We restore and sell antique musical boxes, and many clients ask for a working singing bird box when no sound antique is on offer. We want a new one to sell under our own name: a small key-wound box from which a bird rises, sings and disappears.

1. One flick of a finger starts it. The lid opens and a bird at least 20 mm long rises, turns, sings and moves beak, wings and tail. Then it lies down, the lid shuts and the box stops by itself.
2. A performance lasts 15 to 20 s. One winding gives two, the second as lively as the first.
3. The song is made with air, without battery or recording. It spans about an octave, has notes as short as a quarter of a second, and repeats no phrase within a performance.
4. Closed, it drops into our presentation case, whose recess is 90 x 62 x 32 mm. It weighs no more than 320 g.
5. It is shown indoors in the hand, so it must work when tipped up to 45 degrees.
6. Top and sides have a gold surface and traditional ornament. The key is kept in the box.
7. Showroom boxes play about 2,000 times a year. A clockmaker must be able to oil the works and renew perishable parts without harming the case.
8. We need 12 a year at a works cost of about €9,000 each.
9. A fine-mechanics workshop will make it. It has no hardening furnace, and we won't pay for dies or moulds.

**Design reasoning**

**Getting a bird into 32 mm**

The recess fixes the layout. A bird that looks right is about 16 mm tall on its post. If it sank straight down, it would need that depth again under the lid, plus a guide as long as the stroke, and no clockwork would fit below. So the bird turns side on and tips over backward. What then counts is its width: just under 4 mm from its middle to the outside of a wing, against 4.3 mm from the tilt axis to the lid.

That gives two storeys. Train, song cams and whistle stand between two 1.2 mm brass plates, 11.5 mm apart. Above them, up to the grille, 9 mm remain for the control cams, their levers and the bird's carrier. The bellows take the left end at full height, because air needs volume. As the carrier tilts, it treads a flap in the grille down by a toe, so the flap needs no cam of its own.

**Two equal songs from one spring**

A spring that fits a 19 mm barrel gives 200 N mm wound and 123 N mm when run down. Geared directly, about 1.5 barrel turns would drive 2.17 songs. Near the end of the second, the spring still has about 129 N mm, which gives 129 x 1.5 / 2.17 = 89 N mm before friction and about 77 after it. I estimate the worst moment at 74 N mm, so almost nothing would be left to hold the tempo.

A fusee cures this. Wound, the chain pulls 200 / 9.85 = 20 N at a radius of 4.1 mm; run down, it pulls 12.5 N at 6.8 mm. Both give about 83 to 85 N mm. Through 48 and 60 teeth and friction, the programme wheel gets 90. A Geneva stop limits the fusee to 2.7 turns, and a song takes 60/48 = 1.25. The spring itself is worked hard: 6 x 200 / (8.5 x 0.28²) = 1,800 MPa in the full strip, with keyholes at its ends; its fatigue life there has to be worked out before release.

**Holding the tempo**

One turn of the programme wheel is one song. From there the train steps up by 4, 6, 5 and 5, so the fan turns 600 times a song, and 2,000 rpm gives 18 s.

An air vane would be the simple brake. At this speed one 9 x 6 mm takes about 0.014 mW, while even at the worst moment 16 N mm x 0.35 rad/s = 5.6 mW are to spare. Vane power grows with the fourth power of its radius, so it would have to be some 40 mm across. I use friction instead: two steel weights of 0.5 g on bronze leaves swing out 0.25 mm into a fixed drum. The leaves are 0.05 mm thick and 4.8 mm long between their pads, which makes 0.19 N/mm, so the weights touch near 1,600 rpm. Each box is set by bending its leaves.

**A song that doesn't repeat**

With all notes on one turn of a cam, a 0.2 s note would be 4 degrees long, or 0.55 mm at 7.9 mm radius. That is less than the 0.6 mm nose that reads it. So the cams turn four times a song, and each turn has its own pair, one for pitch and one for air. The eight cams are 0.61 mm thick on one sliding sleeve, which a stepped snail lifts by one cam at a time.

A crank with a 3.5 mm stroke swings a board between two feeders. The middle of the board moves about 1.45 mm over 630 mm², twice a turn and 6.7 turns a second, which gives 12 cm³/s. One feeder would give half of that, in gusts. A sprung reservoir smooths the flow to about 500 Pa. The wind runs in drilled and milled passages, so there are no hoses, and no cables either; a thread opens a spill flap when the reservoir is full. The whistle's piston leaves an air column of 5.0 to 15.4 mm.

The air lever also works the bird. A cone on it lifts a wire in the hollow post by 0.6 mm, which opens the beak by 0.6 / 1.9 = 18 degrees and swings the tail by 0.6 / 2.95 = 12, in time with the notes. Beak and tail sit in closed forks and the wing cranks between two pins, so a spring returns them all, whichever way the box is held.

**Lid, bird and flick**

Springs open, cams put away. The lid's spring gives 2.7 N mm at the hinge with the lid shut and 1.5 with it open; the lid weighs about 8.2 g, which asks for 1.4 when level. The lift spring gives the lying bird about 2.8 N mm against some 0.7. A rack and a 12-leaf pinion turn the bird; the rack's spring gives at least 0.08 N x 1.8 mm = 0.14 N mm. Tipped to 45 degrees, a bird taken as 5 g and 2 mm off its stem asks for 0.07 and the journal for about 0.02, so it turns. The bird is laid down from 296 to 328 degrees of the programme and the lid shut from 330 to 355, so their loads never add.

The slide lifts one lever, which frees both fan and lid. The notch in the stop cam is 1.1 mm wide and passes at 1.7 mm/s, so after about a quarter of a second the cam holds the lever up. Whether a flick lasts that long is to be tested; if not, the notch and the 0.8 mm nose that drops into it must be narrower.

**What gold, brass and steel are asked to do**

In 18 carat gold, the walls alone (5.5 cm³) would weigh 85 g and cost several thousand euros. Gilt brass helps both mass and price. I solder the case from flat panels and four formed corners rather than mill it from a block: flutes, beads and engraving are then cut with each panel lying flat. Most milled and turned brass pieces are free-cutting C360; corners and bent brass wire are C260, which takes bending.

At 12 a year nothing earns a die. Plates, cams and levers are milled from sheet, round pieces turned, wheels and pinions hobbed, skins cut by laser and folded. Without a furnace, I turn the toothed arbors from 42CrMo4 that is sold hardened and tempered. Ratchets and clicks are plain C45 and will wear sooner. Mainspring, chain, pearls, eyes, feathers and standard screws and pins are bought.

**Putting together and taking apart**

Bellows, barrel, fusee and train stand in the lower plate, then the upper plate goes on. Control cams and levers go on in layers from above, then the grille. The movement drops into the soldered case and is held by four screws from below. The top goes on, the bird is built on its stem, and the lid is pinned last. For oiling, the lid's pin pushes out, four rim screws come undone and the top lifts off over the bird. Skins are held by shellac, which lets go when warmed.

**Check against the brief**

- Sequence: all motions are provided, and the bird is over 24 mm long against 20. Met on paper; the flick and the cams' timing are to be tested.
- Duration: 18 s by the gearing, to be set and tested on each box. Two songs a winding: met, with 2.17, the second as lively, as the fusee gives at least 83 N mm throughout. The margin at the worst moment is only 90 against an estimated 74 N mm, to be tested.
- Song: no battery, four different phrases and notes of 0.2 s, met. The octave is to be tested, as the mouth adds to the column's length; beyond 5.4 mm, the piston needs more stroke.
- Size: 79.4 x 55.7 x 27.9 mm over knob, screw heads and lid, against 90 x 62 x 32, met. Mass: about 270 to 280 g by estimate against 320, to be weighed.
- Tipping: at 45 degrees the open lid needs 1.0 of its 1.5 N mm, so it stays up. With the front straight down it would barely hold. Whether the leather valves work when tipped is to be tested.
- Ornament and key: met; the 15.5 mm key has an 18.4 mm compartment in the back.
- 2,000 songs a year: to be tested. I expect the springs' end loops, the skins and the soft clicks to go first; clicks that fail must change to the arbors' 42CrMo4. Access for service: met, as the movement comes out without opening a soldered joint of the case.
- Cost: not costed, so €9,000 isn't shown; quotes are needed first. Gilt brass, flat panels, sheet stock and bought parts serve it.
- Tooling: met, with no dies, moulds or hardening.

One weakness stays open: there is no overload clutch. A finger under the closing lid stalls the train until it is taken away. The lid lever needs a stiff jaw that yields, or the client must agree to the stall, which I have yet to ask.

design.py (build123d, millimetres) builds the pieces and their assembly, and ends with product, the parts list, where each made piece names the folder of its shop programs. Its other words: bodies: what moves as one, the first standing still; joins: how the copies of a body hold; joints: a tree, each at 0 in the pose drawn; flexible: thin and springy; stops: copies that meet at the end of a range; loops: pins that close a linkage; couples: gears, screws, belts and cables; followers: pushed along until they touch; springs: their two ends; cables: drawn only; order: each copy with the way it comes from, and how far; show: about six seconds of the product at work; pushed: stays until it is moved on; slings: cloth or cord fast to two bodies; bends: pressed aside as the other moves; yearly: how many are made in a year; spec: the ratings, loads, sizes and flows of such a product; drives: what moves each axis; tools: tool points with their payload. Part 1 of 4:

FILE: design.py
import functools
import math

from build123d import *


def polar(centre, radius, angle):
    return centre[0] + radius * math.cos(math.radians(angle)), centre[1] + radius * math.sin(math.radians(angle))


def bearing(a, b):
    return math.degrees(math.atan2(b[1] - a[1], b[0] - a[0]))


def swung(point, pivot, angle):
    return polar(pivot, math.dist(point, pivot), bearing(pivot, point) + angle)


def solve(value, wanted, low=-30.0, high=30.0):
    """Where between low and high a rising or falling value is as wanted."""
    for _ in range(40):
        middle = (low + high) / 2
        low, high = (middle, high) if (value(middle) - wanted) * (value(low) - wanted) > 0 else (low, middle)
    return low


O = (0, 0)
UP = (Align.CENTER, Align.CENTER, Align.MIN)
PLAY, SHAKE, TIGHT, SEAM = 0.04, 0.05, 0.03, 0.05  # on a reamed journal, along an arbor, in a press fit, round a soldered or glued pin
LIGHT_FIT = 0.02  # for the long press seat of the fan
STEM_BEARING = 2.1  # for a journal that is also the press seat of a hub
PIVOT_D, PIVOT_HOLE = 0.9, 1.0  # fine pivots run in drilled holes
THREAD, THREAD_CLEAR, THREAD_PITCH = 1.6, 1.7, 0.35  # M1.6
SMALL_THREAD, SMALL_CLEAR, SMALL_PILOT = 1.2, 1.3, 1.1  # M1 and M1.2 screws form their own thread

CASE_L, CASE_W, CASE_R, WALL = 78, 52, 5, 0.91
BASE_H, BEAD_H, BEAD_OUT, BASE_FLOOR, EDGE_BREAK = 1.1, 0.8, 0.3, 0.5, 0.25
WALL_TOP, CORNER_LEG = 25.2, 8.3
WALL_H = WALL_TOP - BEAD_H
RIM_OUT, RIM_ROUND, RIM_Z, TOP_Z, FIELD_Z, BORDER = 0.7, 1, 23.4, 26.1, 25.8, 3.2
RIM_SCREW_X, RIM_SCREW_Z, RIM_THREAD, RIM_CLEAR, RIM_PILOT = 16, 24.4, 1, 1.1, 0.9
RIM_PILOTS = [(side * RIM_SCREW_X, RIM_SCREW_Z) for side in (-1, 1)]
BASE_SCREWS = [(-28, -21.5), (11, -21.4), (30, 19.5), (-9.5, 1.5)]
KEYHOLE_D, BASE_SINK = 4.5, (2.2, 0.7)
OPENING, BEZEL_SPIGOT, BEZEL_TOP = (20, 16), 0.9, 26.6
PEARL_OVAL, PEARL_D, PEARL_PLACES, PEARLS_AT_HINGE, PEARL_SEAT, PEARL_PLAY = (22.5, 18.3), 2.7, 46, 4, 0.25, 0.15
LID_OVAL, LID_Z, LID_CROWN, LID_DOME = (20.5, 16.5), 26.7, 1.15, 350
HINGE, HINGE_PIN, ARM_W, HINGE_W = (17.7, 25.7), 0.8, 3, 6.4
LID_LUG, LUG_W, LID_PIN, LID_DRAW = (11.7, -0.8), 0.8, 0.6, 0.06  # the pin draws the lid onto its arm, with a touch of shellac on its ends; pushed out, it frees lid and top
STAPLE, STAPLE_W, STAPLE_DEEP, STAPLE_WIRE, STAPLE_SEAT = (7, -13.3), 2.6, 4.7, 0.6, 0.3
GRILLE_TOP, GRILLE_T, CHEQUER, CHEQUER_DEEP = 24.8, 0.76, 2, 0.08
GRILLE_Z = GRILLE_TOP - GRILLE_T
GRILLE_POSTS = [(8, 11.8), (-15.8, -1.8), (11.3, -7.5)]
SOUND_HOLES = [18, 35, 52, 128, 145, 162]  # round the rear quarters of the oval
NEST = [(-2.9, -6), (-4.6, -3.2), (-6.9, -1), (-7.9, 3.2), (-9.3, 6.2), (-11.7, 7.4), (-11.4, 9), (-9.2, 10.5), (-6.4, 12.2), (-3.5, 11), (-1.7, 7.8),
        (0.3, 5.5), (3.4, 3.5), (7.8, 0.7), (10.4, -1.2), (14.3, -2.7), (14.3, -5.3), (10.5, -5.3), (6.2, -4.6), (2.9, -6)]
NEST_THROAT, FLAP_GAP, FLAP_FRONT = 2.9, 0.15, -8.9
KNOB, KNOB_D, KNOB_SHANK, SLIDE_TRAVEL = (20.5, 19.3), 3, 1.35, 2.6
SLIDE_SLOT, SLIDE_RIB, SLIDE_T, SLIDE_H, SLIDE_SPAN = (17.4, 23.9, 2.2), 3.9, 1.2, 3.1, (14.6, 24.2)
LOCKER, LOCKER_L, LOCKER_H, LOCKER_DEEP, LOCKER_WALL, LOCKER_FLOOR = (19, 15), 20, 8, 5.3, 0.8, 0.6  # key compartment in the back
LOCKER_SCREW, DOOR_PIVOT = (13, 18.8), (26.7, 25.05)

# Frame of the movement
PLATE_T, PILLAR_H, PLATE_GAP = 1.2, 11.5, 0.25
Z0 = BASE_H + PLATE_T
Z1 = Z0 + PILLAR_H
Z2 = Z1 + PLATE_T
PILLARS, PILLAR_D, PILLAR_SPIGOT = [(-9, -21.8), (17, -21.8), (34.5, 20.5), (-8, -3)], 3.5, 2.5
UPPER_LEFT, POST_SINK = -17.1, (3.8, 0.3)
FOOT_H, STEADY_D, STEADY_DEEP, STEADY_OFF = 1.8, 1, 1.5, 2.3  # whatever is screwed to the upper plate stands on two steady pins

# Train, module 0.3: great wheel, programme wheel, cam arbor, third wheel, crank, fan
MODULE, SHIFT, BACKLASH, WHEEL_T, WHEEL_BORE = 0.3, 0.4, 0.03, 0.76, 2.381
GREAT_Z, PROGRAMME_Z, CAM_PINION_Z, CAM_WHEEL_Z, WHEEL_Z, PINION_Z = 48, 60, 15, 60, 50, 10
PROGRAMME = (28, 4)
FUSEE = polar(PROGRAMME, MODULE * (GREAT_Z + PROGRAMME_Z) / 2, 134)
STACK = polar(PROGRAMME, MODULE * (PROGRAMME_Z + CAM_PINION_Z) / 2, 217)
THIRD = polar(STACK, MODULE * (CAM_WHEEL_Z + PINION_Z) / 2, 287)
CRANK = polar(THIRD, MODULE * (WHEEL_Z + PINION_Z) / 2, 331)
FAN = polar(CRANK, MODULE * (WHEEL_Z + PINION_Z) / 2, 74)
BARREL = (-2.2, 13.5)
LOW_WHEELS, GREAT_T, CAM_WHEEL_AT, CRANK_WHEEL_AT = Z0 + 0.15, 0.91, 12.9, 3.9
CRANK_THROW, CRANK_R, CRANK_T, PUMP_PIN_D = 1.75, 3.5, 1.9, 0.8
CRANK_Z, CRANK_BORE, CRANK_FLAT, CRANK_CHEEK = Z2 + 0.1, 1.5, 0.5, 2.3

# Governor: at 2000 rpm two weights on leaf springs swing out and rub in a fixed drum; bending the leaves sets the tempo
FAN_R, FAN_SPAN, FAN_T, FAN_HUB, FAN_WAY = 4.5, (7.3, 13.3), 0.8, 3.2, 30
FLY_Z, FLY_T, FLY_CHORD, FLY_GAP, FLY_SEAT, FLY_PADS, FLY_LEAF = 9.3, 4.76, 2.1, 0.25, 1.85, (2.4, 3.9), (1.5, 0.05)
DRUM_R, DRUM_WALL, DRUM_H = 4.7, 0.55, 3
DRUM_SCREW, DRUM_STEADY = polar(FAN, 6.4, -62), [polar(FAN, 5.75, a) for a in (-40, -86)]

# Motor: the spring gives 200 to 123 N mm over the chain's length, the fusee an even 83 and the programme wheel 90; one winding plays two songs
BARREL_R, BARREL_WALL, BARREL_TOP, BARREL_END, CORE_D, BARREL_BORE = 9.5, 0.6, 12.5, 0.7, 5.6, 3
SPRING_T, SPRING_H, SPRING_HALF_COILS, HOOK_D, HOOK_Z = 0.28, 8.5, 21, 1, 7.5
HOOK_NECK, HOOK_HEAD, HOOK_SINK, KEYHOLE_L = 1.4, (2, 0.2), 1.7, 1.3  # each hook is a headed stud, riveted over in a countersink
FUSEE_FOOT, FUSEE_TURNS, FUSEE_PITCH, FUSEE_RADII, GROOVE_W, GROOVE_DEEP, FUSEE_RIM, RUN_OUT = 4.3, 3, 1.3, (6.6, 3.6), 0.9, 0.85, 0.5, 6
FUSEE_H = FUSEE_TURNS * FUSEE_PITCH + GROOVE_W + 2 * FUSEE_RIM
CHAIN_H, CHAIN_T, CHAIN_LINK, FULLY_WOUND, CHAIN_START = 0.7, 0.6, 1.7, 2.87, 8
WINDING_SQUARE, FUSEE_SEAT, FUSEE_PIVOT, COLLET_D, COLLET_T = 2, 4, 3.5, 5.2, 0.4
RATCHET_TEETH, RATCHET_ROOT, RATCHET_TIP, CLICK_T, CLICK_HOLE = 12, 2.5, 3.8, 0.76, 1.1
CLICK_HEAD, CLICK_KNEE, CLICK_PIVOT = [(3.05, 0.02), (4.5, 0.02), (4.85, 1.1), (3.9, 1.6), (3.05, 1.27)], (4.4, 1.2), polar(O, 5.4, 50)
CLICK_SPRING_R, CLICK_SPRING_PINS = 5.25, [polar(O, 5.5, a) for a in (-125, -150)]
SETUP_SCREW, SETUP_T = (3.6, -4.7), 1.52  # from the barrel arbor
SETUP_SQUARE, ARBOR_PIN, ARBOR_PIN_Z = 2.2, 0.6, Z2 + SETUP_T + 0.35

# Geneva stop on the fusee arbor: its pin meets the solid rim of the star after 2.7 turns, wound up or run down
STAR_APART, STAR_WAY, STAR_Z, STAR_T, STAR_BORE = 9, 5, 12.48, 1.21, 2.5
FINGER_Z, FINGER_ARM, FINGER_T, FINGER_BORE, FINGER_PIN, LOCK_R, STAR_PLAY = 11.5, 0.9, 2.22, 3, 1.4, 4.8, 0.12
FUSEE_PIN_D, FUSEE_PIN_R, FUSEE_PIN_DEEP = 0.8, 2.75, 1.3  # the pin sets the finger to the chain's hook
STAR, STAR_R = polar(FUSEE, STAR_APART, STAR_WAY), STAR_APART * math.cos(math.radians(45))

# Song work
PHASE = 135  # how far the programme wheel has turned since the start of the song
CAM_T, CAM_BORE, CAM_PIN_R, CAM_PIN_HOLE, CAMS_AT = 0.61, 5, 4.1, 1.1, 5.8
SLEEVE_BORE, SPRING_WELL, WELL_FLOOR, CAM_FLAT = 3, 3.9, CAMS_AT + 2.7, 1
SNAIL_RADII, SNAIL_LOW, SNAIL_RAMP, SLEEVE_FLANGE = (7.3, 8.2), 3.75, 12, 4
SONG_PIVOT, SONG_ARM, SONG_NOSE = polar(STACK, 10.2, 223), 6, 0.3
AIR_LEVER_T, AIR_PIVOT, PITCH_SEAT = 1.21, 1.2, 2.7  # the air lever's arbor runs in both plates, and the pitch lever's pipe on that arbor
PITCH_RADII, PITCH_NOW, AIR_RADII = (5.8, 8), 7, (7.4, 7.9)
NOSE_T = 0.3  # the fingers are set to the middle of their cams by bending
PITCH_LEVER_Z, AIR_LEVER_Z = (CAMS_AT + k * CAM_T - NOSE_T / 2 for k in (3.5, 7.5))
PITCH_TUNES = [[(30, 8), (110, 8), (160, 6.6), (175, 6.6), (215, 7.6), (235, 6.8), (270, 7.6), (285, 7), (330, 8)],
               [(30, 8), (75, 5.8), (85, 5.8), (130, 7.4), (160, 7), (200, 7), (225, 6.2), (262, 7.5), (285, 6.6), (330, 8)],
               [(30, 8), (50, 7.2), (72, 7.9), (95, 6.8), (120, 7.6), (145, 6.4), (172, 7.2), (205, 5.8), (250, 5.8), (330, 8)],
               [(30, 8), (60, 6.8), (70, 6.8), (112, 8), (330, 8)]]
AIR_TUNES = [[(184, 4, 24), (280, 3, 16)], [(34, 1, 46), (86, 5, 16), (196, 3, 22), (266, 4, 16)], [(34, 10, 16), (204, 2, 24), (256, 1, 74)], [(34, 3, 16), (84, 1, 34)]]  # first note, notes, length
SONG_ANCHOR, RESERVOIR_ANCHOR = (4.6, -22.6), (-12.6, -21.8)

# Bellows and whistle: 11 cm3 of air a second at 500 Pa, of which the whistle takes 9 for notes of 4 to 8 kHz
BOARD_T, FEEDER, RESERVOIR, BOARD_Z, BOARD_FRONT, PLEAT, FLAP_T = 0.76, 4, 8, (2.6, 23.1), -15, 2.6, 0.08
SKIN_T, SKIN_WINDOW, RIDGE_R, VALLEY_R = 0.05, 5.5, 0.15, 0.5  # zephyr skin
BOARD_X = [-18.76 - k * (BOARD_T + FEEDER) for k in range(3)] + [-18.76 - 3 * BOARD_T - 2 * FEEDER - RESERVOIR]  # left faces: outer, pump, middle, reservoir
CHEST_X, CHEST_Y, PAD_Y, BOARD_HINGE, LEATHER_T = (-37.3, -12.6), (17.5, 22.7), 16, 15.8, 0.3
HINGE_REBATE = BOARD_HINGE - 3
CHANNEL_FLOOR, CHEST_STEP, OUTLET_Z, INLET_Z, PORT_D = 20.6, 16.8, 10.8, 18.4, 1.8
SPILL, FLAP_OFF, GASKET_GAP = (-10, 14), 0.8, 0.24
CHEST_WEB, VALVE_THROAT, WINDPIPE_END, COVER_TAP, DOWEL_DEEP = 1.5, 18.5, 20, 3, 2.8
CHEST_DOWELS, COVER_SCREWS, COVER_T = [(-33, 20.1), (-24, 20.1)], [(-34.1, 10), (-19.6, 4.4), (-19.8, 14.8)], 0.91
WHISTLE_X, WHISTLE_Z, WHISTLE_Y, WHISTLE_BORE, WHISTLE_D, WHISTLE_SEAT = -15.1, 5.6, (18.7, -6.5), 3.5, 4.3, 4.4
PLUG_L, WINDWAY, MOUTH_L, LIP_ANGLE, PISTON_L, PISTON_BEND, PISTON_NOW, PISTON_REACH, ROD_GUIDE_L, VENT = 3, 0.3, 0.85, 30, 3, 1, -12.6, 17.8, 1.2, 0.7
VALVE_Z, VALVE_ROD, VALVE_END, VALVE_DISC, VALVE_LIFT, WINDPIPE_Y = 11, 0.8, -12, (2.8, 0.6), 1.2, 19.4
PUMP_PIN = (BOARD_X[1] + BOARD_T / 2, -21.2)
ROD_Z, ROD_T, HUB_H, HUB_R = CRANK_Z + CRANK_T + SHAKE, 0.6, 1.21, 1.3

# Bird carrier
POST_Y, TILT_Z, POST_D, POST_TOP = -13, 22.4, 3.8, 30
STEM_Z, STEM_SHIFT, STEM_W, STEM_TOP, STEM_BORE = 12, 0.3, 1.5, 32.8, 0.9
RACK_D, RACK_SPAN, RACK_POINT, RACK_TEETH = 1.6, (-3, 19), (0.2, 0.6), 9
RACK_LINE = MODULE * (STEM_Z / 2 + STEM_SHIFT)
RACK_Y = RACK_LINE - MODULE + RACK_D / 2
CARRIER_X, CARRIER_R, CARRIER_BOSS, CARRIER_TOP, CARRIER_TAP, RACK_FLOOR = (-12, 2.7), 1.3, 2.6, 24.7, 3.2, 0.9
LIFT_CRANK_T, PINION_ROOM = 0.91, 4.5
BRACKET_T, BRACKET_W, FOOT_SCREWS, FOOT_W, FOOT_TAP = 3.9, 6.4, 5.6, 3, 3
COCK_X, COCK_Y, COCK_EYE, COCK_HEEL, COCK_SCREW = (3.7, 5.2), -18.4, 1.2, -2.4, 1  # the cock carries the carrier's right end
LIFT_THROW, LID_THROW, CRANK_PIN = 4.8, 4, 1
WIRE_D, WIRE_FOOT, WIRE_HEAD, WIRE_TOP, WIRE_LIFT = 0.8, 17.9, (1.6, 0.6), 34.2, 0.65
CONE_R, CONE_TIP, CONE_SLOPE, CONE_SHANK = 1.6, 0.7, 40, 1.5  # as the bird rises, the push wire's head slides over the cone's flat top
FLAP_STEMS, FLAP_HEAD, FLAP_STEM_END, FLAP_SINK = [(0, -4.6), (5.8, 0.4)], (4, 0.4), 7.3, 6.4  # the second head catches under the grille
FLAP_WIRE, GUIDE_BORE, GUIDE_SEAT, GUIDE_SHOULDER = 2, 2.03, 3, 11
HEEL_W, HEEL_T, TOE_Y, TOE_T, TOE_TOP = 3.6, 1.6, -11.6, 0.8, TILT_Z - CARRIER_R - SHAKE  # the tilting carrier treads the flap straight down by this toe
SIDE_ON, SWIVEL_RANGE = 85, 140  # the bird lies down when it has turned side on

# Control cams and their levers
CONTROL_Z, CONTROL_T, CONTROL_BORE, CONTROL_FLAT, NOSE_R, LEVER_W, LEVER_T = Z2 + 0.1, 2, 3, 1.15, 0.4, 1.3, 0.9
LID_PIVOT, LIFT_PIVOT, SWIVEL_PIVOT, STOP_PIVOT = (35.3, 11.3), (35.3, -3.3), (20.5, 15.5), (22.5, -8.5)
ANCHOR, LIFT_ANCHOR = (14.4, 0.1), (15.6, 10.6)  # the posts stand far from their levers, so that the springs are long and soft
LID_LEVER_Z, LIFT_LEVER_Z, SWIVEL_LEVER_Z, STOP_LEVER_Z = 21.6, 17.5, 19.25, Z2 + SHAKE
LID_LOW, LIFT_LOW, SWIVEL_LOW, STOP_HIGH, STOP_DROP = 5.2, 5.2, 5, 5, 6
STOP_NOTCH = 1.1  # the cam carries the stop lever a quarter of a second after the slide has lifted it
PRONG_R, FORK_H, PAD_H = 0.6, 1.9, 3.9
PIPE_FOOT, PIPE_SEAT, PIPES = 16.35, 3, {"Long pipe": 7.15, "Short pipe": BRACKET_T}  # a pipe keeps each long lever level
STOUT_W, LEAF_L, LEAF_ROOT = 1.8, 9.5, 2
LEAF_PRESS, LID_PRESS = 0.2, 0.3  # each cam pushes through the stiff jaw of its fork; the sprung jaw bears only what the lever's coil spring gives
LEAF_SECTIONS = {"Fork spring": (LEAF_L, 1.8, 0.25), "Piston spring": (LEAF_L, LEVER_T, 0.15), "Fly spring": (2 * FLY_PADS[1], *FLY_LEAF)}
SWIVEL_PLAN = [(48, SIDE_ON), (72, SWIVEL_RANGE), (84, SWIVEL_RANGE), (126, 0), (146, 0), (176, 100), (186, 100), (204, 40), (212, 40), (244, SWIVEL_RANGE), (256, SWIVEL_RANGE), (274, 60), (280, 60), (290, SIDE_ON)]
STOP_TAIL, STOP_KNOB, HOOK_FOOT, HOOK_WIRE, HOOK_Z_TOP, HOOK_BEND, HOOK_PATH = (26.7, -24.1), 0.55, (12, -18.6), 1, 23.4, 1.5, [(8.6, -17), (7.55, -14.4)]
DETENT, DETENT_D = polar(FAN, FAN_R + 0.82, 122), 1

# Bird: X toward the tail, Y up from the top of the post, Z to its left. Rows run down its slanted length: along, belly, back, half width
BIRD_Z, BIRD_SLANT, BIRD_FULL = 30.4, -45, 2.3
BODY_ROWS = [(-16.5, 5.2, 5.8, 0.3), (-16.2, 4.1, 6.8, 1.3), (-15.4, 3.1, 7.6, 2.15), (-14.2, 2.5, 8, 2.55), (-12, 1.6, 7.5, 2.6), (-10.2, 0.6, 6.8, 2.75), (-8.2, -0.5, 6.5, 3.2), (-6.2, -1.1, 6.7, 3.5),
             (-3.6, -0.7, 7.3, 3.5), (-1, 0.6, 7.7, 3.1), (1.3, 2.8, 8.1, 2.4), (3.2, 5.2, 8.4, 1.8), (4.3, 6.6, 8.4, 1.3), (4.8, 7.5, 8.1, 0.5)]
WING_ROWS = [(0, -0.4, 0.4, 0.3), (0.6, -1.5, 1.3, 0.65), (2.4, -2.4, 2.1, 0.95), (5, -2.1, 2.1, 0.95), (8, -1.3, 1.4, 0.8), (11, -0.5, 0.6, 0.55), (12.2, -0.15, 0.25, 0.3)]
WING_ROOT, WING_LEAN, WING_DROOP, WING_GAP, WING_AXLE, WING_TILT, WING_WIRE = (-4.3, 6.3, 3.15), (0.19, 0.08), 0.15, 0.3, 1.2, 35, 0.4
WING_CRANK, WING_RETURN, WING_CRANK_Z, WING_CHAMBER = 1.7, 1.1, 0.7, 1.45
SPOT_D, SHELL_SPOT, WING_SPOT = 0.8, 0.75, 0.7  # spot faces square to the wing's axle, so far inside and outside its pivot; wing and coverts hide them
BLADE_T, BLADE_ROOM, BIRD_PIN, BIRD_PIVOT, KNUCKLE, FORK_PLAY = 0.76, 0.45, 0.6, 0.7, 0.8, 0.08
TAIL_PIVOT, TAIL_KNUCKLE, TAIL_ROOT, TAIL_DROOP = (3.5, 4.5), (0.55, 5), (9.1, 2.2), -20
BEAK_PIVOT, BEAK_KNUCKLE, EYE, EYE_D, EYE_SEAT = (-7.1, 12.9), (-5.2, 12.7), (-6.4, 14.3), 1.3, 2.1
COLLAR_D, COLLAR_SOCKET = 3.1, 3.175

# Coil springs: wire, outside diameter, coils, free length, ends
COILS = {"Lid spring": (0.28, 2.7, 19, 9.9, "hooks"), "Lift spring": (0.25, 2.1, 42, 14, "hooks"), "Stop spring": (0.17, 1.6, 26, 7.1, "hooks"), "Pitch spring": (0.16, 1.6, 24, 6.7, "hooks"),
         "Air spring": (0.16, 1.6, 24, 6.7, "hooks"), "Reservoir spring": (0.13, 1.5, 90, 14.4, "hooks"), "Stack spring": (0.25, 3.6, 5, 6.8, "closed"), "Flap spring": (0.2, 3.4, 19, 14.8, "closed"),
         "Rack spring": (0.1, 1.5, 21, 12.5, "closed"), "Valve spring": (0.1, 1.4, 11, 6.4, "closed"), "Wire spring": (0.08, 1.2, 10, 4.8, "closed")}


# ---------------------------------------------------------------- worked out from the sizes

def nose_of(radius, angle):
    return polar(PROGRAMME, radius + NOSE_R, angle)


def cam_radius(nose, pivot, angle):
    """The cam radius that holds a lever at this angle."""
    return math.dist(swung(nose, pivot, angle), PROGRAMME) - NOSE_R


def song_angle(radius):
    """Where a song lever's nose points when it rests on this radius."""
    apart = math.dist(SONG_PIVOT, STACK)
    return bearing(SONG_PIVOT, STACK) - math.degrees(math.acos((apart ** 2 + SONG_ARM ** 2 - (radius + SONG_NOSE) ** 2) / (2 * apart * SONG_ARM)))


def rack_end(swivel):
    return RACK_SPAN[1] - math.radians(swivel) * MODULE * STEM_Z / 2, POST_Y + RACK_Y


def pad_angle(swivel):
    """The swivel lever's angle from where its pad is square to the rack."""
    return solve(lambda a: swung(rack_end(swivel), SWIVEL_PIVOT, -a)[0] + 0.2 * abs(math.sin(math.radians(a))), rack_end(SIDE_ON)[0])


def meshing(centre, teeth, phase, other, other_teeth):
    """The angle of a tooth of the wheel at other, when a tooth of the one at centre stands at phase."""
    way = bearing(centre, other)
    return way + 180 + 180 / other_teeth - (phase - way) * teeth / other_teeth


LID_NOSE, LIFT_NOSE, SWIVEL_NOSE, STOP_NOSE = nose_of(LID_LOW, 92), nose_of(LIFT_LOW, 268), nose_of(SWIVEL_LOW, 180), nose_of(STOP_HIGH, 192)
LID_CRANK, LIFT_CRANK = polar(O, LID_THROW, 225), polar(O, LIFT_THROW, -45)
LID_PRONG, LIFT_PRONG = (2.5, HINGE[0] + LID_CRANK[0] - CRANK_PIN / 2 - PRONG_R), (4.6, POST_Y + LIFT_CRANK[0] + CRANK_PIN / 2 + PRONG_R)
LID_SWING = solve(lambda a: swung(LID_PRONG, LID_PIVOT, a)[1], LID_PRONG[1] - 2 * LID_CRANK[0] + 0.01)
LIFT_SWING = solve(lambda a: swung(LIFT_PRONG, LIFT_PIVOT, a)[1], LIFT_PRONG[1] - 2 * LIFT_CRANK[0] + 0.01)
LID_HIGH, LIFT_HIGH = cam_radius(LID_NOSE, LID_PIVOT, LID_SWING), cam_radius(LIFT_NOSE, LIFT_PIVOT, LIFT_SWING)
CONTROL_CAMS = {
    "Lift cam": (LIFT_NOSE, [(24, LIFT_HIGH), (42, LIFT_LOW), (296, LIFT_LOW), (328, LIFT_HIGH)]),
    "Swivel cam": (SWIVEL_NOSE, [(phase, cam_radius(SWIVEL_NOSE, SWIVEL_PIVOT, pad_angle(swivel) - pad_angle(0))) for phase, swivel in SWIVEL_PLAN]),
    "Lid cam": (LID_NOSE, [(8, LID_HIGH), (25, LID_LOW), (330, LID_LOW), (355, LID_HIGH)])}  # the lid starts to shut when the bird is down
UNWOUND = PHASE * PROGRAMME_Z / GREAT_Z  # the fusee's angle since it was fully wound
CHAIN_TURNS = FULLY_WOUND - UNWOUND / 360
FINGER_STOP = math.degrees(math.acos((STAR_R ** 2 + STAR_APART ** 2 - (STAR_R + FINGER_PIN / 2 + 0.02) ** 2) / (2 * STAR_R * STAR_APART)))
WINDING_ENDS = -UNWOUND, 3 * 360 - 2 * FINGER_STOP - UNWOUND
STACK_TURNS = PROGRAMME_Z // CAM_PINION_Z
STACK_PHASE, STACK_RISE = PHASE * STACK_TURNS % 360, CAM_T * (PHASE * STACK_TURNS // 360)
PITCH_NOSE, AIR_NOSE = polar(SONG_PIVOT, SONG_ARM, song_angle(PITCH_NOW)), polar(SONG_PIVOT, SONG_ARM, song_angle(AIR_RADII[0]))
AIR_SWING = song_angle(AIR_RADII[1]) - song_angle(AIR_RADII[0])
CONE_OFFSET = WIRE_HEAD[0] / 2 + CONE_TIP + 0.7
CONE = polar((0, POST_Y), CONE_OFFSET, bearing(SONG_PIVOT, (0, POST_Y)) + 90)
CONE_APEX = WIRE_FOOT + (CONE_OFFSET - WIRE_HEAD[0] / 2) * math.tan(math.radians(CONE_SLOPE))
PISTON_PIN = (WHISTLE_X, PISTON_NOW)
PITCH_WAY = bearing(PISTON_PIN, SONG_PIVOT)
LEAVES = {  # the tip of the face that presses, the way to the root, the side on which the leaf lies, and the height of its middle
    "lid": ((LID_PRONG[0] - 0.2, HINGE[0] + LID_CRANK[0] + CRANK_PIN / 2 - LID_PRESS), 5, 1, LID_LEVER_Z + 0.7), "carrier": ((LIFT_PRONG[0] - 0.2, POST_Y + LIFT_CRANK[0] - CRANK_PIN / 2 + LEAF_PRESS), -7, -1, LIFT_LEVER_Z + 0.8),
    "piston": (polar(polar(PISTON_PIN, -2, PITCH_WAY), VALVE_ROD / 2 - LEAF_PRESS, PITCH_WAY - 90), PITCH_WAY, -1, PITCH_LEVER_Z + LEVER_T / 2)}
CRANK_PIN_AT = polar(CRANK, CRANK_THROW, 90)
PORTS_X = [x - FEEDER / 2 for x in BOARD_X[:2]]
SKIN_Z, SKIN_FRONT = (BOARD_Z[0] + 0.1, BOARD_Z[1] - 0.1), BOARD_FRONT + 0.1
WING_PLANE = Plane(WING_ROOT, x_dir=(1, -WING_DROOP, WING_LEAN[1] * WING_DROOP - WING_LEAN[0]), z_dir=(*WING_LEAN, 1))
WING_AXIS = Vector(0, -math.sin(math.radians(WING_TILT)), math.cos(math.radians(WING_TILT)))
WING_PIVOT = WING_PLANE.from_local_coords((WING_AXLE, 0, 0))
WING_ELBOW = WING_PIVOT - WING_AXIS * ((WING_PIVOT.Z - WING_CRANK_Z) / WING_AXIS.Z)
CROSS_PIN = WING_ELBOW.X + WING_CRANK, WING_ELBOW.Y - (WING_WIRE + BIRD_PIN) / 2
RETURN_PIN = WING_ELBOW.X + WING_RETURN, WING_ELBOW.Y + (WING_WIRE + BIRD_PIN) / 2 + PLAY
LID_EYE, LIFT_EYE, STOP_EYE, PITCH_EYE, AIR_EYE = (16.6, 13.9), (17.4, -8.6), (16.2, -13.2), (4.6, -10.5), (4.6, -13.2)
RESERVOIR_EYE = (BOARD_X[3] + BOARD_T, RESERVOIR_ANCHOR[1], 6)


def between(eye, eye_r, anchor, anchor_r, z):
    """Where a tension spring meets a lever's eye and a post. Its loops reach on into the eye's hole and round the post"""
    return (*polar(eye, eye_r, bearing(eye, anchor)), z), (*polar(anchor, anchor_r, bearing(anchor, eye)), z)


EYE_R, EYE_HOLE, ANCHOR_D = 1.1, 1, 1.5
SPRING_ENDS = {
    "Lid spring": between(LID_EYE, EYE_R, ANCHOR, ANCHOR_D / 2, LID_LEVER_Z + 0.45), "Lift spring": between(LIFT_EYE, EYE_R, LIFT_ANCHOR, ANCHOR_D / 2, LIFT_LEVER_Z + 0.45),
    "Stop spring": between(STOP_EYE, EYE_R, ANCHOR, ANCHOR_D / 2, STOP_LEVER_Z + 1), "Pitch spring": between(PITCH_EYE, EYE_R, SONG_ANCHOR, ANCHOR_D / 2, PITCH_LEVER_Z + 0.45),
    "Air spring": between(AIR_EYE, EYE_R, SONG_ANCHOR, ANCHOR_D / 2, AIR_LEVER_Z + 0.45), "Reservoir spring": (RESERVOIR_EYE, (RESERVOIR_ANCHOR[0] - ANCHOR_D / 2, *RESERVOIR_EYE[1:])),
    "Stack spring": ((*STACK, WELL_FLOOR + STACK_RISE), (*STACK, CAM_WHEEL_AT)), "Flap spring": ((*FLAP_STEMS[0], GRILLE_Z - FLAP_HEAD[1]), (*FLAP_STEMS[0], GUIDE_SHOULDER)),
    "Rack spring": ((RACK_SPAN[0], POST_Y + RACK_Y, TILT_Z), (CARRIER_X[0] + RACK_FLOOR, POST_Y + RACK_Y, TILT_Z)), "Valve spring": ((WHISTLE_X, VALVE_END + VALVE_DISC[1], VALVE_Z), (WHISTLE_X, -6, VALVE_Z)),
    "Wire spring": ((0, POST_Y, WIRE_FOOT + WIRE_HEAD[1]), (0, POST_Y, TILT_Z - STEM_W / 2))}

# Turned pieces as (diameter, from, to), at their heights in the box
LOW_PIVOT, TOP_PIVOT = (PIVOT_D, BASE_H + 0.1, Z0 + SHAKE), (PIVOT_D, Z1 - SHAKE, Z2 - 0.1)
SEAT = WHEEL_BORE + TIGHT


def tip_d(teeth, shift=0):
    return MODULE * (teeth + 2 + 2 * shift)


def grooved(d, z0, z1, *springs):
    """The steps of a post with a groove for the loop of each spring."""
    ends = [z0, *(SPRING_ENDS[name][1][2] + side * LOOP_GROOVE[0] / 2 for name in springs for side in (-1, 1)), z1]
    return [(d - 2 * LOOP_GROOVE[1] * (k % 2), a, b) for k, (a, b) in enumerate(zip(ends, ends[1:]))]


LOOP_GROOVE, COVER_TIGHT = (0.8, 0.2), 0.05
PILLAR = [(PILLAR_SPIGOT + TIGHT, BASE_H + 0.05, Z0), (PILLAR_D, Z0, Z1), (PILLAR_SPIGOT - TIGHT, Z1, Z2 - 0.1)]
BARREL_ARBOR = [(2 - PLAY, BASE_H + 0.1, Z0), (BARREL_BORE - PLAY, Z0, LOW_WHEELS + BARREL_END + SHAKE), (CORE_D, LOW_WHEELS + BARREL_END + SHAKE, BARREL_TOP - BARREL_END - SHAKE), (BARREL_BORE - PLAY, BARREL_TOP - BARREL_END - SHAKE, ARBOR_PIN_Z + 1)]
BARREL_COVER = [(2 * (BARREL_R - 0.4) + COVER_TIGHT, BARREL_TOP - BARREL_END, BARREL_TOP), (4.5, BARREL_TOP, Z1 - SHAKE)]
COLLET, RATCHET_Z = [(COLLET_D, Z0 + SHAKE, Z0 + SHAKE + COLLET_T)], LOW_WHEELS + GREAT_T + SHAKE
FUSEE_ARBOR = [(FUSEE_PIVOT, BASE_H + 0.05, COLLET[0][2]), (FUSEE_SEAT - PLAY, COLLET[0][2], RATCHET_Z), (FUSEE_SEAT + TIGHT, RATCHET_Z, FUSEE_FOOT + FUSEE_H),
               (4.6, FUSEE_FOOT + FUSEE_H, FINGER_Z), (FINGER_BORE + TIGHT, FINGER_Z, Z1 - SHAKE), (2 - PLAY, Z1 - SHAKE, Z2 - 0.1)]
PROGRAMME_ARBOR = [(2 - PLAY, BASE_H + 0.1, Z0 + SHAKE), (3 + TIGHT, Z0 + SHAKE, SNAIL_LOW + 0.6), (3.9, SNAIL_LOW + 0.6, Z1 - SHAKE), (3.5 - PLAY, Z1 - SHAKE, CONTROL_Z), (CONTROL_BORE - TIGHT, CONTROL_Z, CONTROL_Z + 4 * CONTROL_T - 0.1)]
CAM_ARBOR = [(2 - PLAY, BASE_H + 0.1, Z0 + SHAKE), (tip_d(CAM_PINION_Z, 0.2), Z0 + SHAKE, 3.55), (SLEEVE_BORE - PLAY, 3.55, CAM_WHEEL_AT), (SEAT, CAM_WHEEL_AT, Z1 - SHAKE), (2 - PLAY, Z1 - SHAKE, Z2 - 0.1)]
SLEEVE = [(2 * SLEEVE_FLANGE, SNAIL_LOW, SNAIL_LOW + 0.5), (5.7, SNAIL_LOW + 0.5, CAMS_AT), (CAM_BORE - 0.03, CAMS_AT, CAMS_AT + 8 * CAM_T)]
THIRD_ARBOR = [LOW_PIVOT, (SEAT, Z0 + SHAKE, LOW_WHEELS + WHEEL_T), (3, LOW_WHEELS + WHEEL_T, CRANK_WHEEL_AT - 0.3), (2.2, CRANK_WHEEL_AT - 0.3, 12.4), (tip_d(PINION_Z, SHIFT), 12.4, Z1 - SHAKE), TOP_PIVOT]
CRANK_ARBOR = [LOW_PIVOT, (tip_d(PINION_Z, SHIFT), Z0 + SHAKE, CRANK_WHEEL_AT), (SEAT, CRANK_WHEEL_AT, CRANK_WHEEL_AT + 1), (2.36, CRANK_WHEEL_AT + 1, Z1 - SHAKE), (2 - PLAY, Z1 - SHAKE, CRANK_Z), (CRANK_BORE - PLAY, CRANK_Z, CRANK_Z + CRANK_T - 0.1)]
FAN_ARBOR = [LOW_PIVOT, (2, Z0 + SHAKE, 3.6), (tip_d(PINION_Z, SHIFT), 3.6, 5), (2.4, 5, FAN_SPAN[0]), (2 + LIGHT_FIT, FAN_SPAN[0], Z1 - SHAKE), TOP_PIVOT]
STEM = [(tip_d(STEM_Z, STEM_SHIFT), TILT_Z - STEM_W / 2, TILT_Z + STEM_W / 2), (2 + TIGHT, TILT_Z + STEM_W / 2, STEM_TOP)]
BIRD_POST = [(3 + TIGHT, TILT_Z + STEM_W / 2 + SHAKE, CARRIER_TOP), (POST_D, CARRIER_TOP, POST_TOP)]
COLLAR = [(COLLAR_D, POST_TOP + SHAKE, STEM_TOP)]
LEVER_POST = [(3 + TIGHT, Z1, Z2), (3.6, Z2, PIPE_FOOT - SHAKE)]
AIR_ARBOR = [(2 - PLAY, BASE_H + 0.1, AIR_LEVER_Z), (2 + TIGHT, AIR_LEVER_Z, AIR_LEVER_Z + AIR_LEVER_T), (2.8, AIR_LEVER_Z + AIR_LEVER_T, 12.2), (1.7, 12.2, Z1 - 0.02), (AIR_PIVOT - PLAY, Z1 - 0.02, Z2 - 0.1)]
PITCH_PIPE = [(3.4, Z0, PITCH_LEVER_Z), (PITCH_SEAT - SEAM, PITCH_LEVER_Z, AIR_LEVER_Z - 0.03)]
STOP_BORE, STOP_HUB = 2.5, 1.21
STAR_STUD = [(3.2, STAR_Z - SHAKE - 0.6, STAR_Z - SHAKE), (STAR_BORE - PLAY, STAR_Z - SHAKE, Z1), (2 + TIGHT, Z1, Z2)]
PIVOT_POST = [(3 + TIGHT, Z1, Z2 - POST_SINK[1]), (POST_SINK[0] - 0.15, Z2 - POST_SINK[1], Z2), (STOP_BORE - PLAY, Z2, STOP_LEVER_Z + STOP_HUB + SHAKE)]
GRILLE_POST = [(2 + TIGHT, Z1, Z2), (2.4, Z2, GRILLE_Z)]
ANCHOR_POSTS = {"Anchor post": [(2 + TIGHT, Z1, Z2), (2.4, Z2, Z2 + 0.2), *grooved(ANCHOR_D, Z2 + 0.2, GRILLE_Z - 0.3, "Stop spring", "Lid spring")],
                "Lift anchor post": [(2 + TIGHT, Z1, Z2), (2.4, Z2, Z2 + 1.5), *grooved(ANCHOR_D, Z2 + 1.5, SWIVEL_LEVER_Z - 0.15, "Lift spring")],
                "Song anchor post": [(2 + TIGHT, BASE_H, Z0), (2.4, Z0, AIR_LEVER_Z - 3.5), *grooved(ANCHOR_D, AIR_LEVER_Z - 3.5, AIR_LEVER_Z + 1.7, "Pitch spring", "Air spring")],
                "Reservoir post": [(2 + TIGHT, BASE_H, Z0), (2.4, Z0, RESERVOIR_EYE[2] - 1.5), *grooved(ANCHOR_D, RESERVOIR_EYE[2] - 1.5, RESERVOIR_EYE[2] + 1.2, "Reservoir spring")]}
FLAP_GUIDE = [(GUIDE_SEAT - SEAM, BASE_H, Z0), (3.7, Z0, GUIDE_SHOULDER), (2.8, GUIDE_SHOULDER, GRILLE_Z - FLAP_HEAD[1] - FLAP_SINK - PLAY)]
FLAP_STEM = [(FLAP_WIRE, FLAP_STEM_END, GRILLE_Z - FLAP_HEAD[1]), (FLAP_HEAD[0], GRILLE_Z - FLAP_HEAD[1], GRILLE_Z)]
RELIEF, SLOT_W, SLOT_DEEP = (1.1, -0.8, 0), 0.8, 0.35  # above the thread, and in the head
SHOULDER_SCREW, PIVOT_SCREW = ([(THREAD, -2.4, RELIEF[1]), RELIEF, (2 - PLAY, 0, hub + 2 * SHAKE), (3, hub + 2 * SHAKE, hub + 0.8)] for hub in PIPES.values())
PUMP_COLLAR = [(2, 0, 0.6)]
PUSH_WIRE = [(WIRE_HEAD[0], WIRE_FOOT, WIRE_FOOT + WIRE_HEAD[1]), (WIRE_D, WIRE_FOOT + WIRE_HEAD[1], WIRE_TOP)]
PLUG, ROD_GUIDE, WHISTLE_L = [(WHISTLE_BORE - 0.03, 0, PLUG_L)], [(WHISTLE_BORE - 0.03, 0, ROD_GUIDE_L)], WHISTLE_Y[0] - WHISTLE_Y[1]
PILLAR_TAP, PROGRAMME_TAP, GRILLE_PILOT, PISTON_SOCKET, KEY_SOCKET = 4.6, 3.8, 3, 2, BASE_H + 3


# ---------------------------------------------------------------- features that several pieces share

def plan(origin, z=0):
    """A sketch plane in the box's X and Y for a piece that is built about this origin."""
    return Plane((-origin[0], -origin[1], z))


def discs(d, points, mode=Mode.ADD):
    with Locations(*[tuple(p) for p in points]):
        Circle(d / 2, mode=mode)


def holes(d, points):
    discs(d, points, Mode.SUBTRACT)


def panel(x0, x1, y0, y1, r=0, mode=Mode.ADD):
    with Locations(((x0 + x1) / 2, (y0 + y1) / 2)):
        RectangleRounded(abs(x1 - x0), abs(y1 - y0), r, mode=mode) if r else Rectangle(abs(x1 - x0), abs(y1 - y0), mode=mode)


def block(x0, x1, y0, y1, z0, z1, mode=Mode.ADD):
    with Locations(((x0 + x1) / 2, (y0 + y1) / 2, (z0 + z1) / 2)):
        Box(abs(x1 - x0), abs(y1 - y0), abs(z1 - z0), mode=mode)


def limb(points, width, mode=Mode.ADD):
    """A strip with round ends through the points."""
    for a, b in zip(points, points[1:]):
        with Locations(((a[0] + b[0]) / 2, (a[1] + b[1]) / 2)):
            SlotCenterToCenter(math.dist(a, b), width, rotation=bearing(a, b), mode=mode)


def taper(a, ra, b, rb, mode=Mode.ADD):
    """A finger from a round of radius ra to one of rb."""
    way = bearing(a, b)
    lean = math.degrees(math.acos((ra - rb) / math.dist(a, b)))
    p, q, r, s = polar(a, ra, way - lean), polar(b, rb, way - lean), polar(b, rb, way + lean), polar(a, ra, way + lean)
    add(Face(Wire([Edge.make_line(p, q), Edge.make_three_point_arc(q, polar(b, rb, way), r), Edge.make_line(r, s), Edge.make_three_point_arc(s, polar(a, ra, way + 180), p)])), mode=mode)


def rod(start, way, d, length, mode=Mode.SUBTRACT):
    add(Solid.make_cylinder(d / 2, length, Plane(tuple(start), z_dir=tuple(way))), mode=mode)


def bore(d, z0, z1):
    rod((0, 0, z0), (0, 0, 1), d, z1 - z0)


def shaft(steps, lead=0.1):
    """A stepped shaft about Z, with a lead-in at each end."""
    outline = [(0, steps[0][1])] + [(d / 2, z) for d, *ends in steps for z in ends] + [(0, steps[-1][2])]
    (r0, z0), (r1, z1) = outline[1], outline[-2]
    outline = [outline[0], (r0 - lead, z0), (r0, z0 + lead), *outline[2:-2], (r1, z1 - lead), (r1 - lead, z1), outline[-1]] if lead else outline
    add(Solid.revolve(Face(Wire.make_polygon([(r, 0, z) for r, z in outline])), 360, Axis.Z))


def flatten(off, z0, z1, angle=0):
    """A flat on a shaft, so far from its axis."""
    with Locations(Rot(0, 0, angle)):
        block(off, off + 2, -3, 3, z0, z1, Mode.SUBTRACT)


def flatted_hole(d, off):
    """A hole for a shaft with its flat toward +X."""
    with BuildSketch(mode=Mode.PRIVATE) as hole:
        Circle(d / 2)
        panel(off, d, -d, d, mode=Mode.SUBTRACT)
    return hole.sketch


def countersink(start, way, d, deep):
    add(Solid.make_cone(d / 2, d / 2 - deep, deep, Plane(tuple(start), z_dir=tuple(way))), mode=Mode.SUBTRACT)


def gear(teeth, shift=0):
    """An involute outline of 20 degrees with a tooth on +X."""
    pitch, angle = MODULE * teeth / 2, math.radians(20)
    base, tip, root = pitch * math.cos(angle), tip_d(teeth, shift) / 2, pitch - MODULE * (1.25 - shift)

    def involute(r):
        return math.tan(math.acos(min(base / r, 1))) - math.acos(min(base / r, 1))

    def half(r):
        return math.degrees((math.pi * MODULE / 2 + 2 * shift * MODULE * math.tan(angle) - BACKLASH) / (2 * pitch) + involute(pitch) - involute(r))

    foot, edges = max(base, root), []
    for a in (360 * k / teeth for k in range(teeth)):
        for side in (-1, 1):
            edges.append(Edge.make_three_point_arc(*(polar(O, r, a + side * half(r)) for r in (foot, (foot + tip) / 2, tip))))
            edges += [Edge.make_line(polar(O, root, a + side * half(foot)), polar(O, foot, a + side * half(foot)))] if root < foot else []
        edges += [Edge.make_line(polar(O, tip, a - half(tip)), polar(O, tip, a + half(tip))), Edge.make_line(polar(O, root, a + half(foot)), polar(O, root, a + 360 / teeth - half(foot)))]
    face = Face(Wire(edges))
    return face if face.normal_at().Z > 0 else -face


def cam(knots, start, sense):
    """A cam's outline through (phase, radius) knots; phase 0 lies at the angle start."""
    edges = []
    for (a, r), (b, s) in zip(knots, knots[1:] + [(knots[0][0] + 360, knots[0][1])]):
        def point(t):
            return polar(O, r + (s - r) * t, start + sense * (a + (b - a) * t))
        n = math.ceil((b - a) / (120 if r == s else 40))
        edges += [Edge.make_three_point_arc(point(k / n), point((k + 0.5) / n), point((k + 1) / n)) for k in range(n)] or [Edge.make_line(point(0), point(1))]
    face = Face(Wire(edges))
    return face if face.normal_at().Z > 0 else -face


def wire_through(points, d, radius):
    """Round wire bent through the points."""
    corners, edges, last = [Vector(p) for p in points], [], Vector(points[0])
    for a, b, c in zip(corners, corners[1:], corners[2:]):
        u, v = (a - b).normalized(), (c - b).normalized()
        half = math.radians(u.get_angle(v)) / 2
        start, end = b + u * (radius / math.tan(half)), b + v * (radius / math.tan(half))
        edges += [Edge.make_line(last, start), Edge.make_three_point_arc(start, b + (u + v).normalized() * (radius / math.sin(half) - radius), end)]
        last = end
    path = Wire(edges + [Edge.make_line(last, corners[-1])])
    return Solid.sweep(Face(Wire.make_circle(d / 2, Plane(corners[0], z_dir=corners[1] - corners[0]))), path)


def oval_places(a, b, count):
    """Points at even steps round an oval, half a step each side of the rear."""
    line = Edge.make_ellipse(a, b)
    return [tuple(line.position_at((0.25 + (k + 0.5) / count) % 1))[:2] for k in range(count)]


def spline_face(points, before=(), after=()):
    """A smooth line through the points, closed by straight lines through after and before."""
    corners = [points[-1], *after, *before, points[0]]
    face = Face(Wire([Edge.make_spline([Vector(p) for p in points]), *(Edge.make_line(a, b) for a, b in zip(corners, corners[1:]))]))
    return face if face.normal_at().Z > 0 else -face


# ---------------------------------------------------------------- engraving and chasing

LONG_PANEL, SHORT_PANEL = CASE_L - 2 * CORNER_LEG, CASE_W - 2 * CORNER_LEG
SLIDE_WINDOW, WINDOW_DEEP = (16.7, 24.3, 17.6, 21), 0.3
LOCKER_WINDOW = (-LOCKER[0] - LOCKER_L / 2 - SHAKE, -LOCKER[0] + LOCKER_L / 2 + SHAKE, LOCKER[1] - SHAKE, LOCKER[1] + LOCKER_H + SHAKE)
FIELD_IN, FIELD_FOOT, BEAD_OFF, BEAD_PITCH, BEAD_DEEP, LINE_DEEP, REEDS = 6.5, 6.4, 0.85, 0.9, 0.09, 0.16, (0.35, 0.85)
FLUTE_PITCH, BROAD_PITCH, FLUTES_IN_GROUP, FLUTE_BALL, BROAD_BALL, FLUTE_DEEP = 1.15, 2.5, 6, 1.587, 6.35, 0.15
WAVE_FIRST, WAVE_PITCH, WAVES, WAVE_HIGH, WAVE_DEEP = 8.6, 1.9, 8, 0.17, 0.28
VINE_OFF, BORDER_CUTS, BORDER_LINE, BORDER_TIE, FIELD_LINE = 3.3, 136, 1.35, 0.7, 0.5
TICK_SPAN, TICK_PITCH, WINDOW_FRAME, HORN_FLUTES = (1.05, 1.65), 0.7, 0.5, (-0.6, -0.3, 0, 0.3, 0.6)
# Leaves and stems: from, to, bow to the left, depth of the cut
SPRIG = [((0, -1.2), (7.9, -0.4), 1.95, 0.22), ((4.7, 0.4), (1.7, -0.9), -0.35, 0.45), ((5.9, 0.1), (3.5, -1.4), 0.1, 0.42), ((6.9, -0.4), (5.5, -1.6), 0.2, 0.32), ((6.5, 1.1), (8.2, 0.9), 0.3, 0.27), ((1.1, 0.7), (-0.2, 0), -0.2, 0.22)]
PALMETTE = [((0.55, -1), (1.3, 1.1), 0.1, 0.3), ((1.2, -1.1), (2.5, 0.2), 0.15, 0.3), ((0.2, -1.5), (2.6, -1.3), -0.1, 0.16)]

STALK = [((0.9, 0), (5, 2.3), 0.55, 0.48), ((1.4, -0.6), (4.7, 0.1), 0.3, 0.36), ((0.5, 0.9), (2.3, 3.4), 0.3, 0.36)]
STALK_FIRST, STALK_PITCH, STALK_TIERS = 2.6, 4.2, 5
# Relief on the right half of the top: from, to, bow to the left, half width
FOLIAGE = [((14.4, -19), (7, -21.2), 0.3, 0.8), ((14.8, -20.4), (10.6, -22.2), 0.3, 0.55), ((21.7, -14), (22.5, -21.8), -0.3, 0.95),
           ((24.3, -13.6), (30, -11.6), 1, 0.6), ((25, -14.2), (29.6, -13), -0.3, 0.45), ((31.8, -15.6), (35.6, -14.6), 0.5, 0.7), ((31.2, -17), (35.4, -18.2), 0.6, 0.8), ((26.8, -20.8), (34.2, -21.6), 0.7, 0.8), ((30.2, -18), (33.6, -20.4), 0.2, 0.5),
           ((26.4, -5.2), (24.2, -10.2), 0.4, 0.6), ((26, 4.2), (29.4, 15.4), 0, 0.95), ((32, 10), (35, 15.6), -0.5, 0.8), ((30.6, 11), (31.6, 17.2), -0.3, 0.7), ((26.6, 12.4), (24.6, 18), 0.5, 0.85), ((27.6, 15), (27.2, 21.4), -0.3, 0.8),
           ((29.6, 16.6), (30, 22.6), 0.4, 0.9), ((32.2, 17.6), (34.8, 21.8), 0.4, 0.85), ((24.4, 13), (20.4, 17.6), -0.4, 0.7), ((25.4, 19.4), (19.6, 22.2), -0.5, 0.85), ((19.6, 19), (13, 20.4), -0.5, 0.8), ((17.4, 21.6), (9, 22), -0.4, 0.6),
           ((31.2, -3.2), (32.4, 2), -0.4, 0.6), ((25.4, 2.8), (28.4, 1.6), 0.3, 0.5)]
HORN = [(22.2, -17.8, 3.1), (24.5, -17.8, 2.5), (27, -17.4, 1.9), (29.6, -15.8, 1.3), (32, -13, 1), (33.7, -9.4, 0.9), (34.5, -5.4, 0.8), (34.3, -1.6, 0.7), (33.8, 1.6, 0.15)]
BERRIES = [(19.6, -15.6, 1.1), (19.4, -18, 1.3), (19.8, -20.4, 1.1), (17.2, -16.7, 1.1), (17.1, -19.2, 1.2), (17.6, -21.3, 0.8), (15.2, -18, 0.8), (22.4, -11.6, 0.6), (22.6, 19, 0.7), (34.6, 17.4, 0.7), (29.6, -7.6, 0.8), (28.2, -1.6, 0.7)]
SCROLLS, ROSETTE, ROSETTE_R, RELIEF_H = [(29.6, -7.6, 2.5), (28.2, -1.6, 1.8)], (31.8, 6), 3.1, 0.75


def bowed(a, b, bow, size, steps=6):
    """Points (x, y, size) along a leaf, which swells from nothing and runs out again."""
    way = bearing(a, b) + 90
    return [(*polar((a[0] + (b[0] - a[0]) * t, a[1] + (b[1] - a[1]) * t), 4 * bow * t * (1 - t), way), size * 4 * t * (1 - t)) for t in (k / steps for k in range(steps + 1))]


def straight(a, b, deep):
    """A line of even depth that runs out at both ends."""
    return [(*a, 0), (*polar(a, 2 * deep, bearing(a, b)), deep), (*polar(b, 2 * deep, bearing(b, a)), deep), (*b, 0)]


def motif(leaves, origin, angle=0, flip=1, size=1):
    def place(p):
        return swung((origin[0] + p[0] * size, origin[1] + flip * p[1]), origin, angle)
    return [bowed(place(a), place(b), flip * bow, deep) for a, b, bow, deep in leaves]


def both_sides(strokes):
    return strokes + [[(-x, *rest) for x, *rest in stroke] for stroke in strokes]


def sunk(strokes, z):
    return [[(x, y, z - deep) for x, y, deep in stroke] for stroke in strokes]


def v_cut(stroke, surface, tool=(0, 0, 1)):
    """What a 90 degree graver takes out when its point follows the stroke."""
    points, up, sections = [Vector(p) for p in stroke], Vector(tool), []
    for a, p, b in zip(points[:1] + points, points, points[1:] + points[-1:]):
        across, high = (b - a if len(points) < 12 else points[-1] - points[0]).cross(up).normalized(), surface(p)
        sections.append(Wire.make_polygon([p, p + (up + across) * high, p + (up - across) * high]))
    return Solid.make_loft(sections, ruled=len(points) < 5)


def engrave(strokes, z):
    add([v_cut(stroke, lambda p: z + 0.05 - p.Z) for stroke in strokes], mode=Mode.SUBTRACT, clean=False)


def flute_edges(length):
    """The ridges between the upright flutes, from left to right."""
    edges = [BROAD_PITCH / 2]
    while edges[-1] + FLUTE_PITCH < length / 2 - FIELD_IN:
        edges.append(edges[-1] + (FLUTE_PITCH if len(edges) % (FLUTES_IN_GROUP + 1) else BROAD_PITCH))
    return [-x for x in edges[::-1]] + edges


def flutes(length):
    """(x, where the ball stops, ball) of each flute; they run out at the top."""
    edges = flute_edges(length)
    return [((a + b) / 2, FIELD_FOOT + 0.3 + (b - a) / 2, BROAD_BALL if b - a > 2 else FLUTE_BALL) for a, b in zip(edges, edges[1:])]


def beads(length):
    x, y = length / 2 - FIELD_IN + BEAD_OFF, FIELD_FOOT - BEAD_OFF
    count = round(2 * x / BEAD_PITCH)
    return [(x * (2 * k / count - 1), y) for k in range(count + 1)] + [(side * x, y + k * BEAD_PITCH) for side in (-1, 1) for k in range(1, int((RIM_Z - y) / BEAD_PITCH) + 1)]


def ticks(edge):
    """The fine milling that runs up beside the reeds."""
    return [bowed(*((edge - x, BEAD_H + k * TICK_PITCH) for x in TICK_SPAN), 0, LINE_DEEP, 2) for k in range(1, int((RIM_Z - BEAD_H) / TICK_PITCH) + 1)]


def window_frame():
    """The line round three sides of the slide's window; the field's frame closes it."""
    x0, x1, y0, y1 = (v + side * WINDOW_FRAME for v, side in zip(SLIDE_WINDOW, (-1, -0.4, -1, 1)))
    return sunk([straight(a, b, WINDOW_DEEP - SHAKE) for a, b in (((x1, y0), (x0, y0)), ((x0, y0 + 0.1), (x0, y1 - 0.1)), ((x0, y1), (x1, y1)))], WALL)


def panel_cuts(length):
    """The basket weave's wavy lines, the frame round it, and the running vine with its palmette and corner flowers."""
    edges, field, vine = flute_edges(length), length / 2 - FIELD_IN, (length / 2 - FIELD_IN + VINE_OFF + 0.2, FIELD_FOOT - VINE_OFF)
    wave = [(a + (b - a) * t, WAVE_HIGH * math.cos(math.pi * (k + t))) for k, (a, b) in enumerate(zip(edges, edges[1:])) for t in (0, 0.5)] + [(edges[-1], -WAVE_HIGH)]
    waves = [[(x, WAVE_FIRST + row * WAVE_PITCH + y, WAVE_DEEP * (0 < k < len(wave) - 1)) for k, (x, y) in enumerate(wave)] for row in range(WAVES)]
    lines = [straight((-field - out, FIELD_FOOT - out), (field + out, FIELD_FOOT - out), LINE_DEEP) for out in (0.15, 2 * BEAD_OFF - 0.15)]
    half = [straight((field + out, FIELD_FOOT - out + 0.15), (field + out, RIM_Z + 0.5), LINE_DEEP) for out in (0.15, 2 * BEAD_OFF - 0.15)]
    half += [straight((length / 2 - x, BEAD_H + 0.1), (length / 2 - x, RIM_Z + 0.5), LINE_DEEP) for x in REEDS] + ticks(length / 2) + motif(PALMETTE, (0, vine[1]))
    count = round((vine[0] - 5) / 8)
    for k in range(count):
        half += motif(SPRIG, (3.3 + k * (vine[0] - 5) / count, vine[1]), 0, (-1) ** k, (vine[0] - 5) / count / 8.6)
    half += [stroke for k in range(2) for stroke in motif(SPRIG, (vine[0], 5.6 + 8.7 * k), 90, (-1) ** k)]
    half += [bowed(polar(vine, 0.3, a), polar(vine, 1.6, a), 0, 0.3, 2) for a in range(45, 405, 60)]
    return sunk(waves + lines + both_sides(half) + [bowed((0, vine[1] - 1.1), (0, vine[1] + 1.5), 0, 0.32, 2)], WALL)


def ball_cut(x, y, d, deep, run=0):
    """What a ball takes out where it dips in at x, y and runs on so far along Y."""
    centre, rise = Vector(x, y, WALL - deep + d / 2), math.degrees(math.acos(1 - 2 * (deep + 0.02) / d))
    rim, middle, foot = (centre + Vector(math.sin(math.radians(a)), 0, -math.cos(math.radians(a))) * (d / 2) for a in (rise, rise / 2, 0))
    half = Face(Wire([Edge.make_three_point_arc(foot, middle, rim), *Wire.make_polygon([rim, (x, y, rim.Z), foot], close=False).edges()]))
    if not run:
        return Solid.revolve(half, 360, Axis(centre, (0, 0, 1)))
    other = rim - Vector(2 * (rim.X - x), 0, 0)
    return Solid.revolve(half, 180, Axis(centre, (0, 0, -1))).fuse(Solid.extrude(Face(Wire([Edge.make_three_point_arc(other, foot, rim), Edge.make_line(rim, other)])), (0, run, 0)))


def decorate(length):
    engrave(panel_cuts(length), WALL)
    add([ball_cut(x, y, d, FLUTE_DEEP, WALL_TOP) for x, y, d in flutes(length)] + [ball_cut(*at, FLUTE_BALL, BEAD_DEEP) for at in beads(length)], mode=Mode.SUBTRACT, clean=False)


def on_corner(s, z, deep):
    """A point so deep under the corner's face, s along it from the middle of the round."""
    angle = max(-45, min(45, math.degrees(s / CASE_R)))
    return (*polar(polar(O, CASE_R - deep, angle - 45), s - math.radians(angle) * CASE_R, angle + 45), z)


def corner_cuts():
    """An acanthus stalk between reeds, by the direction from which the graver comes."""
    edge = CASE_R * math.pi / 4 + CORNER_LEG - CASE_R
    tiers = [motif(STALK, (0, STALK_FIRST + k * STALK_PITCH)) for k in range(STALK_TIERS)]
    side = [stroke for tier in tiers for stroke in tier[:2]] + [straight((edge - x, BEAD_H + 0.1), (edge - x, RIM_Z + 0.5), LINE_DEEP) for x in REEDS] + ticks(edge)
    middle = both_sides([tier[2] for tier in tiers]) + [bowed((0, STALK_FIRST - 1 + k * STALK_PITCH), (0, STALK_FIRST - 1.2 + (k + 1) * STALK_PITCH), 0, 0.3) for k in range(STALK_TIERS)]
    return {angle: [[on_corner(*p) for p in stroke] for stroke in strokes] for angle, strokes in ((0, side), (-45, middle), (-90, both_sides(side)[len(side):]))}


def border_cuts():
    """Slanted leaf cuts round the raised border of the top, with a tie across the middle of each end."""
    square = Wire.make_rect(CASE_L - 2 * BORDER_LINE, CASE_W - 2 * BORDER_LINE)
    line = square.fillet_2d(CASE_R - BORDER_LINE, square.vertices())
    places = [(line.position_at(k / BORDER_CUTS), line.tangent_at(k / BORDER_CUTS)) for k in range(BORDER_CUTS)]
    leaves = [bowed(*(polar(tuple(p), end, bearing(O, tuple(t)) + 42) for end in (-1.4, 1.4)), 0, 0.4, 2) for p, t in places if abs(p.Y) > 2 * BORDER_TIE]
    ties = [straight(*((CASE_L / 2 - BORDER_LINE + end, side * BORDER_TIE) for end in (-1.1, 1.1)), 0.25) for side in (-1, 1)]
    return sunk(leaves + both_sides(ties), TOP_Z)
